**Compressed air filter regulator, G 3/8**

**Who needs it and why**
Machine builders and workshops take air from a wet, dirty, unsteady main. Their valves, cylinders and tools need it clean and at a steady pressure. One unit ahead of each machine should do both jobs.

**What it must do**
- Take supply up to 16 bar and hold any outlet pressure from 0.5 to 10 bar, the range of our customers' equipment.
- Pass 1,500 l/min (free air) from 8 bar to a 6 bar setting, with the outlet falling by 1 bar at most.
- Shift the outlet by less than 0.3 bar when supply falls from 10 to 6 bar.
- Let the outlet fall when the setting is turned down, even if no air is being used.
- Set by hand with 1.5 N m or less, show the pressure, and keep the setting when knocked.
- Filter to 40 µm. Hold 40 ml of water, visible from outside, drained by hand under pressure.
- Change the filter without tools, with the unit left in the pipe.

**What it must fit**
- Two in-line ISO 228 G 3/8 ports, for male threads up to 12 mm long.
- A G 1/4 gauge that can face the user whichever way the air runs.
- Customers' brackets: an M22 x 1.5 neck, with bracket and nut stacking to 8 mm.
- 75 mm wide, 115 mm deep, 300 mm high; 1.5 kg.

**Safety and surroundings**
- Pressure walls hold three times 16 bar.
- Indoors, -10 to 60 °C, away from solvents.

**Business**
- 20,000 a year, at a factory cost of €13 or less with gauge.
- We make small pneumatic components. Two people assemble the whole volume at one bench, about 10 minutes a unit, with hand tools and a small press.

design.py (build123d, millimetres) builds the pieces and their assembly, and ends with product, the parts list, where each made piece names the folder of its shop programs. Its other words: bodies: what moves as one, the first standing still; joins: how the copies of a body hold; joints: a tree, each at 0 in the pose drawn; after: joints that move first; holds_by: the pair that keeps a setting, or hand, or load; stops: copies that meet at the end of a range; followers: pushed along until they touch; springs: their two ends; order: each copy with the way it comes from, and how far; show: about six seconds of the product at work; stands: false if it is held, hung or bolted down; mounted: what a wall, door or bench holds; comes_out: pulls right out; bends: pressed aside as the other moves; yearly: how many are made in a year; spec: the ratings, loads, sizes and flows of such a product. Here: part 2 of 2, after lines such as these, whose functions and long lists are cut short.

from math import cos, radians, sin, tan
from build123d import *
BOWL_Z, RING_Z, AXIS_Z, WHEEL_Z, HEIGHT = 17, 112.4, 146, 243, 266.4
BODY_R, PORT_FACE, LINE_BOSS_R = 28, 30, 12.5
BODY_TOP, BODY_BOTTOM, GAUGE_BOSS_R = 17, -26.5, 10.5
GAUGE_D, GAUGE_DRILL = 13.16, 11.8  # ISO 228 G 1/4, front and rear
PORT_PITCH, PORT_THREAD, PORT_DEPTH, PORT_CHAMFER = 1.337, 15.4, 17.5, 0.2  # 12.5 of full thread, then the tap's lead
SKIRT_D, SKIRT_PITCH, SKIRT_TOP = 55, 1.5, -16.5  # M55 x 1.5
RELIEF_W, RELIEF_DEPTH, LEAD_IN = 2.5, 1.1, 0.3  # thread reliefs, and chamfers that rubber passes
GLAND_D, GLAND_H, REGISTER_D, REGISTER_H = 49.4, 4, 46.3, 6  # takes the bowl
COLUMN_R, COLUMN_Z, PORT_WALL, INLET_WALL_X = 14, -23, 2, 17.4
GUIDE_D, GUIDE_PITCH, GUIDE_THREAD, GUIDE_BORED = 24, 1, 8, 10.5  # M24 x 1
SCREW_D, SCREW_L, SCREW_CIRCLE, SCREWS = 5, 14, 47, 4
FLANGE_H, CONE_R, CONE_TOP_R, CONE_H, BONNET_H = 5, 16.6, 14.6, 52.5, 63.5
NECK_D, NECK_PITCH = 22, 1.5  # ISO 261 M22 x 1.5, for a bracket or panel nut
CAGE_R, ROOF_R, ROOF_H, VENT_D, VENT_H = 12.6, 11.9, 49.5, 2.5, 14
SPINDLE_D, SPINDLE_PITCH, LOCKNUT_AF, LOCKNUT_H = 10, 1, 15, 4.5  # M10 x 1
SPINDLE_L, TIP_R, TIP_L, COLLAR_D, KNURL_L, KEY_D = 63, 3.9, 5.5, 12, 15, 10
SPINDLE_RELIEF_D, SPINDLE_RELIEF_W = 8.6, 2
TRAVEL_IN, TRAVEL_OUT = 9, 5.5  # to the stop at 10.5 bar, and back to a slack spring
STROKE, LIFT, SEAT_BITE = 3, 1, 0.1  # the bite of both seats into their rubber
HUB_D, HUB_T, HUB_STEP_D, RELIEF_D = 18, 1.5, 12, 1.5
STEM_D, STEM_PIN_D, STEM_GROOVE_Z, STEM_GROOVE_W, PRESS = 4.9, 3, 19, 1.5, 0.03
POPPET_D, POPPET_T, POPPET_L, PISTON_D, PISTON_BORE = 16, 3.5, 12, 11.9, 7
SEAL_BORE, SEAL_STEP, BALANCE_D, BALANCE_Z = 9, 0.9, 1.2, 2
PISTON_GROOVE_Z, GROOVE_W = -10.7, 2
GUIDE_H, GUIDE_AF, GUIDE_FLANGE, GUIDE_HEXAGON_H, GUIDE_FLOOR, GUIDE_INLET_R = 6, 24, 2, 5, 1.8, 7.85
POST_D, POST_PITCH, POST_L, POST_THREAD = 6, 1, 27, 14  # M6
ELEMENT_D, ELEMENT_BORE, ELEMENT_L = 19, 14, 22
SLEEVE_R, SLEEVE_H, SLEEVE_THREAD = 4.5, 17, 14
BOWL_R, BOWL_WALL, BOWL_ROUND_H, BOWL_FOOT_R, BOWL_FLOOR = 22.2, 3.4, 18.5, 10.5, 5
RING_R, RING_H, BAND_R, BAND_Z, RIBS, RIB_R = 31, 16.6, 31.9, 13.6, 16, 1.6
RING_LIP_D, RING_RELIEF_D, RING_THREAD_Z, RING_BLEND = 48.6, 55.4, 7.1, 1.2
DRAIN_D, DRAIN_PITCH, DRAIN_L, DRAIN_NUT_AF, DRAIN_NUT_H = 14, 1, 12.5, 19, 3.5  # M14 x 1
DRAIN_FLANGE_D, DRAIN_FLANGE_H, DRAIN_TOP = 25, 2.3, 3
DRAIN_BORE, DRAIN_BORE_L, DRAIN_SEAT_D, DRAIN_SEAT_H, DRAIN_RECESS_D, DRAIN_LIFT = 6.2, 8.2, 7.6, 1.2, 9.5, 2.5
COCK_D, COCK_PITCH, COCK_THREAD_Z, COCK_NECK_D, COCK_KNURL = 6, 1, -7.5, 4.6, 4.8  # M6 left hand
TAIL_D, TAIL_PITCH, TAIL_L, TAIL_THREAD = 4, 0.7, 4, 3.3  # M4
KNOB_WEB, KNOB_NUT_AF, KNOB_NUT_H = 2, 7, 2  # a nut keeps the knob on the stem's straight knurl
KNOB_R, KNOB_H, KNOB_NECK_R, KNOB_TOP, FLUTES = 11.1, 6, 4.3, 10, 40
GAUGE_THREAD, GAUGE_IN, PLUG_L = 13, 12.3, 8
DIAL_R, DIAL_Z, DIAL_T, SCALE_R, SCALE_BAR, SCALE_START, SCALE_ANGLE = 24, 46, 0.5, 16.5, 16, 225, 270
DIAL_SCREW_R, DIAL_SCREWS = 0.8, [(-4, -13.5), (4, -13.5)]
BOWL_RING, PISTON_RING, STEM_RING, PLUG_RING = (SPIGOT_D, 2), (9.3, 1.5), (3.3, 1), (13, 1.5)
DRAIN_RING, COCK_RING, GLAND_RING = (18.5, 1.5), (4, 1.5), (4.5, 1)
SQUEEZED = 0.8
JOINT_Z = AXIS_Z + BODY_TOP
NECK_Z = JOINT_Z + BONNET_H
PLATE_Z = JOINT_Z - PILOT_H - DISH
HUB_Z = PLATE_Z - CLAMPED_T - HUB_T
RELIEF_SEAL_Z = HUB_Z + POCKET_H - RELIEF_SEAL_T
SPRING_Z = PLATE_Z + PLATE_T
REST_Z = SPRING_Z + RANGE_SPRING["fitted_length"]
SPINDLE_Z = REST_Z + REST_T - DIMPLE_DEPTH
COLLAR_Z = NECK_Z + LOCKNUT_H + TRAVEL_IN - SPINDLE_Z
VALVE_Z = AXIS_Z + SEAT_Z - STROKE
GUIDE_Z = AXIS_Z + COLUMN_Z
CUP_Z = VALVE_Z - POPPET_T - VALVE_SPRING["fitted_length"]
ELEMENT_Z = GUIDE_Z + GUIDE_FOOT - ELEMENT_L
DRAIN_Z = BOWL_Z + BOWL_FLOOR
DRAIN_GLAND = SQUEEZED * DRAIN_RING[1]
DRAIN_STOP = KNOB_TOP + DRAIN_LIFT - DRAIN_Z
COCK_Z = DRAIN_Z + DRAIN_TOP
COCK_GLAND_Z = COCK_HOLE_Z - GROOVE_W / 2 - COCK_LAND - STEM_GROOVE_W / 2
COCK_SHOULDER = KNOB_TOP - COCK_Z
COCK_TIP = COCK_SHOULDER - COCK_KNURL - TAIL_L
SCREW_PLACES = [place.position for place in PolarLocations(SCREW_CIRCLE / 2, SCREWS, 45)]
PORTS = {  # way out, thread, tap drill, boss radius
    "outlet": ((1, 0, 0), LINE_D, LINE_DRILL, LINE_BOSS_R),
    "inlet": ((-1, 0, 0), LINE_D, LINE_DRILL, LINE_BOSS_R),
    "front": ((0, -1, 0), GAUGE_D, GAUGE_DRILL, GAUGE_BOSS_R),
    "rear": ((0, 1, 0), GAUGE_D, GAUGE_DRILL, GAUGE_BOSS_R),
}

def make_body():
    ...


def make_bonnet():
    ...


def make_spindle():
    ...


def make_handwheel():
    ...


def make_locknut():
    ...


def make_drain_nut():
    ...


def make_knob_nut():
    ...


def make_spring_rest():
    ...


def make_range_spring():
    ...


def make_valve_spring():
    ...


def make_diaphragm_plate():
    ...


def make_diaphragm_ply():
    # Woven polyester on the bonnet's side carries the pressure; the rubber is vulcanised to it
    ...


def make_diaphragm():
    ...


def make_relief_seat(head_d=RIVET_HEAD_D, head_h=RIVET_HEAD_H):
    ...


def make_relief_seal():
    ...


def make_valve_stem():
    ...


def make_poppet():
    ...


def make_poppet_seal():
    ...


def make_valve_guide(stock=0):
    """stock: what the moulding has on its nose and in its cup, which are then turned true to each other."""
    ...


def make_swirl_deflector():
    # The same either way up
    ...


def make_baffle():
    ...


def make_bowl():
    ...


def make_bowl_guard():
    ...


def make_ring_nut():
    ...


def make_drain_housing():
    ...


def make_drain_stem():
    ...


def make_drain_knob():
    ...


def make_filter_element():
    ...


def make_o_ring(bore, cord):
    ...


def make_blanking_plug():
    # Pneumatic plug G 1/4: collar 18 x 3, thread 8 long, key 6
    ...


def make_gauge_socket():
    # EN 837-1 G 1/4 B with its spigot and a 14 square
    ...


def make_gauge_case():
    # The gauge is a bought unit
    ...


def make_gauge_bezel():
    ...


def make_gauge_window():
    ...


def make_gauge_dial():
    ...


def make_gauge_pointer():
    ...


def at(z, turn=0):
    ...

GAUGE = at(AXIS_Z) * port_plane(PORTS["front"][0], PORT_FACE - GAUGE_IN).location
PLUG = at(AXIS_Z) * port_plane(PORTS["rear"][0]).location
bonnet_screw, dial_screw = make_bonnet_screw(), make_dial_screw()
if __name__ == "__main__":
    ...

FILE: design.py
    assembly = Compound(children=[
        at(AXIS_Z) * make_body(),  # Body-1
        at(JOINT_Z) * make_bonnet(),  # Bonnet-1
        *[Location(place + (0, 0, JOINT_Z + FLANGE_H)) * bonnet_screw for place in SCREW_PLACES],  # Bonnet screw
        at(SPINDLE_Z) * make_spindle(),  # Spindle-1
        at(WHEEL_Z) * make_handwheel(),  # Handwheel-1
        at(NECK_Z) * make_locknut(),  # Locknut-1
        at(REST_Z) * make_spring_rest(),  # Spring rest-1
        at(SPRING_Z) * make_range_spring(),  # Range spring-1
        at(PLATE_Z) * make_diaphragm_plate(),  # Diaphragm plate-1
        at(PLATE_Z) * make_diaphragm_ply(),  # Diaphragm ply-1
        at(PLATE_Z) * make_diaphragm(),  # Diaphragm-1
        at(HUB_Z) * make_relief_seat(),  # Relief seat-1
        at(RELIEF_SEAL_Z) * make_relief_seal(),  # Relief seal-1
        at(VALVE_Z) * make_valve_stem(),  # Valve stem-1
        at(VALVE_Z + STEM_GROOVE_Z + STEM_GROOVE_W / 2) * make_o_ring(*STEM_RING),  # Stem O-ring-1
        at(VALVE_Z) * make_poppet(),  # Poppet-1
        at(VALVE_Z - SEAL_STEP) * make_poppet_seal(),  # Poppet seal-1
        at(VALVE_Z + PISTON_GROOVE_Z + GROOVE_W / 2) * make_o_ring(*PISTON_RING),  # Poppet O-ring-1
        at(CUP_Z) * make_valve_spring(),  # Valve spring-1
        at(GUIDE_Z) * make_valve_guide(),  # Valve guide-1
        at(GUIDE_Z) * make_swirl_deflector(),  # Swirl deflector-1
        at(ELEMENT_Z) * make_filter_element(),  # Filter element-1
        at(ELEMENT_Z) * make_baffle(),  # Baffle-1
        at(BOWL_Z) * make_bowl(),  # Bowl-1
        at(BOWL_Z) * make_bowl_guard(),  # Bowl guard-1
        at(AXIS_Z + BODY_BOTTOM + GLAND_H - BOWL_RING[1] / 2) * make_o_ring(*BOWL_RING),  # Bowl O-ring-1
        at(RING_Z) * make_ring_nut(),  # Ring nut-1
        at(DRAIN_Z) * make_drain_housing(),  # Drain housing-1
        at(DRAIN_Z + DRAIN_GLAND / 2) * make_o_ring(*DRAIN_RING),  # Housing O-ring-1
        at(BOWL_Z - DRAIN_NUT_H, -10) * make_drain_nut(),  # Drain nut-1
        at(COCK_Z, 120) * make_drain_stem(),  # Drain stem-1
        at(COCK_Z - COCK_RING[1] / 2) * make_o_ring(*COCK_RING),  # Drain O-ring-1
        at(COCK_Z + COCK_GLAND_Z) * make_o_ring(*GLAND_RING),  # Gland O-ring-1
        at(0) * make_drain_knob(),  # Drain knob-1
        at(KNOB_H - KNOB_WEB - KNOB_NUT_H) * make_knob_nut(),  # Knob nut-1
        GAUGE * make_gauge_socket(),  # Gauge socket-1
        GAUGE * make_gauge_case(),  # Gauge case-1
        GAUGE * at(DIAL_Z) * make_gauge_bezel(),  # Gauge bezel-1
        GAUGE * at(DIAL_Z) * make_gauge_window(),  # Gauge window-1
        GAUGE * at(DIAL_Z) * make_gauge_dial(),  # Gauge dial-1
        *[GAUGE * Location((x, y, DIAL_Z + DIAL_T)) * dial_screw for x, y in DIAL_SCREWS],  # Dial screw
        GAUGE * at(DIAL_Z, SCALE_START) * make_gauge_pointer(),  # Gauge pointer-1
        PLUG * make_blanking_plug(),  # Blanking plug-1
        PLUG * at(SQUEEZED * PLUG_RING[1] / 2) * make_o_ring(*PLUG_RING),  # Plug O-ring-1
    ])


def thread(male, d, pitch, start, end, way=(0, 0, 1), at=(0, 0)):
    return {"male": male, "d": d, "pitch": pitch, "from": list(Vector(way) * start + at), "to": list(Vector(way) * end + at)}


def made(name, material, finish, *threads, **more):
    piece = {"folder": name.lower().replace(" ", "_"), "material": material, "finish": finish, **more}
    return {name: piece | ({"threads": list(threads)} if threads else {})}


def o_ring(bore, cord):
    return {"bought": f"ORING {bore}x{cord}", "material": "rubber NBR", "finish": "black rubber"}


def put(copy, way, travel):
    return {"put": [copy], "from": way, "travel": travel}


Z, BELOW, FRONT, REAR = [0, 0, 1], [0, 0, -1], [0, -1, 0], [0, 1, 0]
SILVER, BLACK = "#b9bdca paint", "#1e1e1e plastic"
GAUGE_UNIT = "pressure gauge 0-16 bar, class 1.6, G1/4 back entry"
GAUGE_PARTS = ["Gauge socket-1", "Gauge case-1", "Gauge bezel-1", "Gauge window-1", "Gauge dial-1",
               "Dial screw-1", "Dial screw-2", "Gauge pointer-1"]
FULL_TURN, DRAIN_TURN = 360 * TRAVEL_IN / SPINDLE_PITCH, -360 * DRAIN_LIFT / COCK_PITCH
OUT_TURN = 360 * round((NECK_Z - SPINDLE_Z) / SPINDLE_PITCH + 1)
DRAWN_BAR, SET_BAR, SET_TURNS, PER_BAR = 3.9, 6, 2.9, SCALE_ANGLE / SCALE_BAR
SETTING = {"lock": 360 * SET_TURNS, "set": -360 * SET_TURNS}

product = {
    "name": "Compressed air filter regulator G 3/8",
    "yearly": 20000,
    "pieces": {
        **made("Body", "zinc", SILVER, thread(True, SKIRT_D, SKIRT_PITCH, BODY_BOTTOM, SKIRT_TOP - RELIEF_W),
               thread(False, GUIDE_D, GUIDE_PITCH, COLUMN_Z, COLUMN_Z + GUIDE_THREAD),
               *[thread(False, d, PORT_PITCH, PORT_FACE, PORT_FACE - PORT_THREAD, way) for way, d, _, _ in PORTS.values()]),
        **made("Bonnet", "zinc", SILVER, thread(False, SPINDLE_D, SPINDLE_PITCH, BONNET_H, ROOF_H),
               thread(True, NECK_D, NECK_PITCH, BONNET_H, CONE_H + RELIEF_W)),
        **made("Spindle", "brass C360", "brass",
               thread(True, SPINDLE_D, SPINDLE_PITCH, TIP_L + SPINDLE_D / 2 - TIP_R, COLLAR_Z - SPINDLE_RELIEF_W)),
        **made("Handwheel", "PA6", BLACK),
        **made("Locknut", "brass C360", "brass", thread(False, SPINDLE_D, SPINDLE_PITCH, 0, LOCKNUT_H)),
        **made("Spring rest", "steel DC01", "zinc steel"),
        **made("Range spring", "spring steel", "blackened steel"),
        **made("Diaphragm plate", "steel DC01", "zinc steel"),
        **made("Diaphragm ply", "fabric", "grey fabric"),
        **made("Diaphragm", "rubber NBR", "black rubber"),
        **made("Relief seat", "brass C260", "brass", set=True),
        **made("Relief seal", "rubber NBR", "black rubber"),
        **made("Valve stem", "brass C360", "brass"),
        **made("Poppet", "brass C360", "brass"),
        **made("Poppet seal", "rubber NBR", "black rubber"),
        **made("Valve spring", "stainless steel 304", "stainless steel"),
        **made("Valve guide", "acetal (POM)", "white plastic", thread(True, GUIDE_D, GUIDE_PITCH, GUIDE_H, 0),
               thread(True, POST_D, POST_PITCH, -POST_L, POST_THREAD - POST_L)),
        **made("Swirl deflector", "acetal (POM)", BLACK),
        **made("Baffle", "acetal (POM)", BLACK, thread(False, POST_D, POST_PITCH, SLEEVE_H, SLEEVE_H - SLEEVE_THREAD)),
        **made("Bowl", "PC", "clear"),
        **made("Bowl guard", "steel DC01", "zinc steel"),
        **made("Ring nut", "zinc", SILVER, thread(False, SKIRT_D, SKIRT_PITCH, RING_H, RING_THREAD_Z)),
        **made("Drain housing", "brass C360", "brass", thread(True, DRAIN_D, DRAIN_PITCH, -DRAIN_L, -BOWL_FLOOR),
               thread(False, COCK_D, COCK_PITCH, DRAIN_TOP - DRAIN_BORE_L, DRAIN_STOP)),
        **made("Drain nut", "brass C360", "brass", thread(False, DRAIN_D, DRAIN_PITCH, 0, DRAIN_NUT_H)),
        **made("Drain stem", "brass C360", "brass", thread(True, COCK_D, COCK_PITCH, COCK_SHOULDER, COCK_THREAD_Z),
               thread(True, TAIL_D, TAIL_PITCH, COCK_TIP, COCK_TIP + TAIL_THREAD)),
        **made("Drain knob", "PA6", BLACK),
        "Bonnet screw": {"bought": f"ISO7045 M{SCREW_D}x{SCREW_L}", "finish": "chrome"},
        "Knob nut": {"bought": f"ISO4035 M{TAIL_D}", "material": "brass", "finish": "brass"},
        "Filter element": {"bought": f"porous sintered PE filter element 40 um, {ELEMENT_D} x {ELEMENT_BORE} x {ELEMENT_L}",
                           "material": "HDPE", "finish": "#8c8c88 plastic", "grams": 2},
        "Stem O-ring": o_ring(*STEM_RING),
        "Poppet O-ring": o_ring(*PISTON_RING),
        "Bowl O-ring": o_ring(*BOWL_RING),
        "Housing O-ring": o_ring(*DRAIN_RING),
        "Drain O-ring": o_ring(*COCK_RING),
        "Gland O-ring": o_ring(*GLAND_RING),
        "Plug O-ring": o_ring(*PLUG_RING),
        "Blanking plug": {"bought": "blanking plug G1/4, hexagon socket", "material": "brass", "finish": "brass", "grams": 15,
                          "threads": [thread(True, GAUGE_D, PORT_PITCH, 0, -PLUG_L)]},
        "Gauge socket": {"bought": GAUGE_UNIT, "material": "brass", "finish": "brass", "grams": 24,
                         "threads": [thread(True, GAUGE_D, PORT_PITCH, GAUGE_THREAD, 0)]},
        "Gauge case": {"bought": GAUGE_UNIT, "material": "ABS", "finish": "#424242 plastic", "grams": 40,
                       "threads": [thread(False, 2 * DIAL_SCREW_R, 0.35, DIAL_Z, DIAL_Z - 4, at=place) for place in DIAL_SCREWS]},
        "Gauge bezel": {"bought": GAUGE_UNIT, "material": "steel", "finish": "chrome", "grams": 5},
        "Gauge window": {"bought": GAUGE_UNIT, "material": "PC", "finish": "clear", "grams": 4},
        "Gauge dial": {"bought": GAUGE_UNIT, "material": "aluminium", "finish": "#dcdcd8 paint", "grams": 2},
        "Dial screw": {"bought": GAUGE_UNIT, "material": "brass", "finish": "brass", "grams": 0.1,
                       "threads": [thread(True, 2 * DIAL_SCREW_R, 0.35, 0, -3)]},
        "Gauge pointer": {"bought": GAUGE_UNIT, "material": "aluminium", "finish": "black paint", "grams": 0.1},
    },
    "bodies": {
        "frame": ["Body-1"],  # with ring nut, guard, bowl and baffle, which come off by hand for service
        "spindle": ["Spindle-1", "Handwheel-1"],
        "locknut": ["Locknut-1"],
        "rest": ["Spring rest-1"],
        "valve": ["Poppet-1", "Poppet seal-1", "Poppet O-ring-1", "Valve stem-1", "Stem O-ring-1"],
        "diaphragm": ["Relief seat-1", "Relief seal-1", "Diaphragm plate-1"],
        "drain": ["Drain stem-1", "Drain O-ring-1", "Gland O-ring-1", "Drain knob-1", "Knob nut-1"],
        "pointer": ["Gauge pointer-1"],
    },
    "joins": [
        ["Handwheel-1", "Spindle-1", "overmould"],
        ["Poppet seal-1", "Poppet-1", "overmould"],
        ["Relief seal-1", "Relief seat-1", "overmould"],
        ["Diaphragm-1", "Diaphragm ply-1", "overmould"],
        ["Valve stem-1", "Poppet-1", "press"],  # knurled, to a shoulder
        ["Relief seat-1", "Diaphragm plate-1", "stake"],
        ["Drain stem-1", "Drain knob-1", "press"],  # a straight knurl carries the torque; the knob draws off once its nut is undone
        ["Gauge bezel-1", "Gauge case-1", "press"],  # the gauge maker's fits, drawn size on size
        ["Gauge window-1", "Gauge bezel-1", "press"],
        ["Gauge socket-1", "Body-1", "glue"],  # anaerobic thread sealant: it seals and locks with the dial upright
    ],
    "joints": [
        {"name": "set", "type": "screw", "on": "frame", "moves": "spindle", "at": [0, 0, NECK_Z], "axis": Z, "pitch": SPINDLE_PITCH,
         "range": [-FULL_TURN, OUT_TURN], "comes_out": True, "after": {"lock": FULL_TURN, "valve": STROKE},
         "holds_by": ["Locknut-1", "Bonnet-1"]},
        {"name": "lock", "type": "screw", "on": "spindle", "moves": "locknut", "at": [0, 0, NECK_Z], "axis": Z,
         "pitch": SPINDLE_PITCH, "range": [0, FULL_TURN]},
        # Further out the range spring goes slack, and the rest has 0.5 of room under the roof
        {"name": "rest", "type": "slide", "on": "frame", "moves": "rest", "at": [0, 0, REST_Z], "axis": Z,
         "range": [-TRAVEL_IN, TRAVEL_OUT]},
        # Shuts when the outlet reaches the set pressure, or when the range spring is slackened
        {"name": "valve", "type": "slide", "on": "frame", "moves": "valve", "at": [0, 0, VALVE_Z], "axis": Z,
         "range": [0, STROKE], "holds_by": "load"},
        {"name": "relief", "type": "slide", "on": "valve", "moves": "diaphragm", "at": [0, 0, HUB_Z], "axis": Z,
         "range": [0, LIFT], "after": {"valve": STROKE}, "holds_by": "load"},
        # The left-hand thread lifts the stem off its seat when the knob is turned as a tap is opened
        {"name": "drain", "type": "screw", "on": "frame", "moves": "drain", "at": [0, 0, DRAIN_Z], "axis": Z,
         "pitch": -COCK_PITCH, "range": [DRAIN_TURN, 0], "holds_by": ["Gland O-ring-1", "Drain housing-1"]},
        {"name": "pointer", "type": "hinge", "on": "frame", "moves": "pointer", "at": list((GAUGE * at(DIAL_Z)).position),
         "axis": REAR, "range": [0, SCALE_ANGLE], "holds_by": "load"},
    ],
    "stops": [
        {"joint": "set", "at": -FULL_TURN, "between": ["Locknut-1", "Bonnet-1"]},  # with the spindle's collar on the locknut
        {"joint": "lock", "at": 0, "between": ["Locknut-1", "Bonnet-1"]},
        {"joint": "lock", "at": FULL_TURN, "between": ["Locknut-1", "Spindle-1"]},
        {"joint": "valve", "at": STROKE, "between": ["Poppet seal-1", "Body-1"]},
        {"joint": "valve", "at": 0, "between": ["Relief seat-1", "Body-1"]},
        {"joint": "relief", "at": 0, "between": ["Relief seal-1", "Valve stem-1"]},
        {"joint": "relief", "at": LIFT, "between": ["Diaphragm plate-1", "Bonnet-1"]},
        {"joint": "drain", "at": 0, "between": ["Drain stem-1", "Drain housing-1"]},
        {"joint": "drain", "at": DRAIN_TURN, "between": ["Drain knob-1", "Drain housing-1"]},
    ],
    "followers": [{"joint": "rest", "between": ["Spring rest-1", "Spindle-1"], "toward": 1}],
    # The diaphragm's rim is clamped in the frame, and its middle moves with the plate
    "bends": [["Diaphragm-1", "Relief seat-1"], ["Diaphragm ply-1", "Relief seat-1"]],
    "springs": [
        {"copy": "Range spring-1", "from": ["diaphragm", [0, 0, SPRING_Z]], "to": ["rest", [0, 0, REST_Z]]},
        {"copy": "Valve spring-1", "from": ["frame", [0, 0, CUP_Z]], "to": ["valve", [0, 0, VALVE_Z - POPPET_T]]},
    ],
    # Seals, diaphragm and handwheel are moulded in place, and O-rings pass threads on a fitting sleeve
    "order": [
        {"put": ["Body-1"]},
        {"group": "valve", "steps": [
            {"put": ["Poppet-1"]}, put("Poppet seal-1", Z, 5), put("Valve stem-1", Z, 6),
            put("Poppet O-ring-1", BELOW, 6), put("Stem O-ring-1", Z, 8)]},
        {"group": "guide", "steps": [{"put": ["Valve guide-1"]}, put("Swirl deflector-1", Z, 15)]},
        put("@valve", BELOW, 45), put("Valve spring-1", BELOW, 20), put("@guide", BELOW, 20),
        put("Filter element-1", BELOW, 20), put("Baffle-1", BELOW, 20),
        {"group": "moulding", "steps": [{"put": ["Diaphragm ply-1"]}, put("Diaphragm-1", BELOW, 8)]},
        {"group": "diaphragm", "steps": [
            {"put": ["Relief seat-1"]}, put("Relief seal-1", BELOW, 5), put("@moulding", Z, 8), put("Diaphragm plate-1", Z, 8)]},
        put("@diaphragm", Z, 10), put("Range spring-1", Z, 10), put("Spring rest-1", Z, 10), put("Bonnet-1", Z, 55),
        {"put": [f"Bonnet screw-{k + 1}" for k in range(SCREWS)], "from": Z, "travel": 20},
        {"group": "spindle", "steps": [{"put": ["Spindle-1"]}, put("Handwheel-1", Z, 25), put("Locknut-1", BELOW, 35)]},
        put("@spindle", Z, 30),
        {"group": "drain stem", "steps": [
            {"put": ["Drain stem-1"]}, put("Drain O-ring-1", BELOW, 25), put("Gland O-ring-1", BELOW, 20)]},
        {"group": "drain housing", "steps": [
            {"put": ["Drain housing-1"]}, put("Housing O-ring-1", BELOW, 15), put("@drain stem", Z, 25)]},
        {"group": "bowl", "steps": [
            {"put": ["Bowl-1"]}, put("@drain housing", Z, 130), put("Drain nut-1", BELOW, 18), put("Drain knob-1", BELOW, 12),
            put("Knob nut-1", BELOW, 6), put("Bowl O-ring-1", Z, 8)]},
        put("@bowl", BELOW, 45), put("Bowl guard-1", BELOW, 125), put("Ring nut-1", BELOW, 135),
        {"put": GAUGE_PARTS, "from": FRONT, "travel": 20},
        {"group": "plug", "steps": [{"put": ["Blanking plug-1"]}, put("Plug O-ring-1", FRONT, 12)]},
        put("@plug", REAR, 15),
    ],
    "show": [
        {"move": {"valve": STROKE, "pointer": DRAWN_BAR * PER_BAR}, "seconds": 1},
        {"move": {"lock": 180}, "seconds": 0.5},
        {"move": SETTING | {"lock": SETTING["lock"] + 180, "valve": STROKE - 0.5, "pointer": (SET_BAR - 0.5) * PER_BAR}, "seconds": 2},
        {"move": {"valve": STROKE, "pointer": SET_BAR * PER_BAR}, "seconds": 0.4},
        {"move": SETTING, "seconds": 0.5},
        {"move": {"drain": DRAIN_TURN}, "seconds": 1},
        {"move": {"drain": 0}, "seconds": 1},
    ],
    "stands": False,
    "mounted": ["Body-1"],
    "spec": {
        "size": [2 * BAND_R, None, HEIGHT],
        "mates": [
            ["Body-1", "G3/8 port", [-PORT_FACE, 0, AXIS_Z], [-1, 0, 0]],
            ["Body-1", "G3/8 port", [PORT_FACE, 0, AXIS_Z], [1, 0, 0]],
            ["Body-1", "G1/4 port", [0, PORT_FACE, AXIS_Z], REAR],
            ["Bonnet-1", "M22x1.5"],
        ],
        "work": [{"drive": "set", "by": "hand", "out": "rest", "travel": TRAVEL_IN + TRAVEL_OUT, "newtons": 730}],
        "loads": [{"in": "Bowl-1", "bar": 16}, {"in": "Body-1", "bar": 16}],
        "flows": [
            {"of": "air", "bar": 16, "in": [2 - PORT_FACE, 0, AXIS_Z], "out": [PORT_FACE - 2, 0, AXIS_Z],
             "open": {"valve": 0}, "shut": {"valve": STROKE}, "bore": 11},
            {"of": "air", "bar": 10, "in": [PORT_FACE - 2, 0, AXIS_Z], "out": [0, CONE_TOP_R, JOINT_Z + VENT_H],
             "open": {"valve": STROKE, "relief": LIFT}, "shut": {"valve": 0, "relief": 0}, "bore": RELIEF_D},
            {"of": "water", "bar": 16, "in": [10, 0, COCK_Z + 5], "out": [0, 0, 3],
             "open": {"valve": STROKE, "drain": DRAIN_TURN}, "shut": {"valve": STROKE, "drain": 0}, "bore": 2},
        ],
    },
}
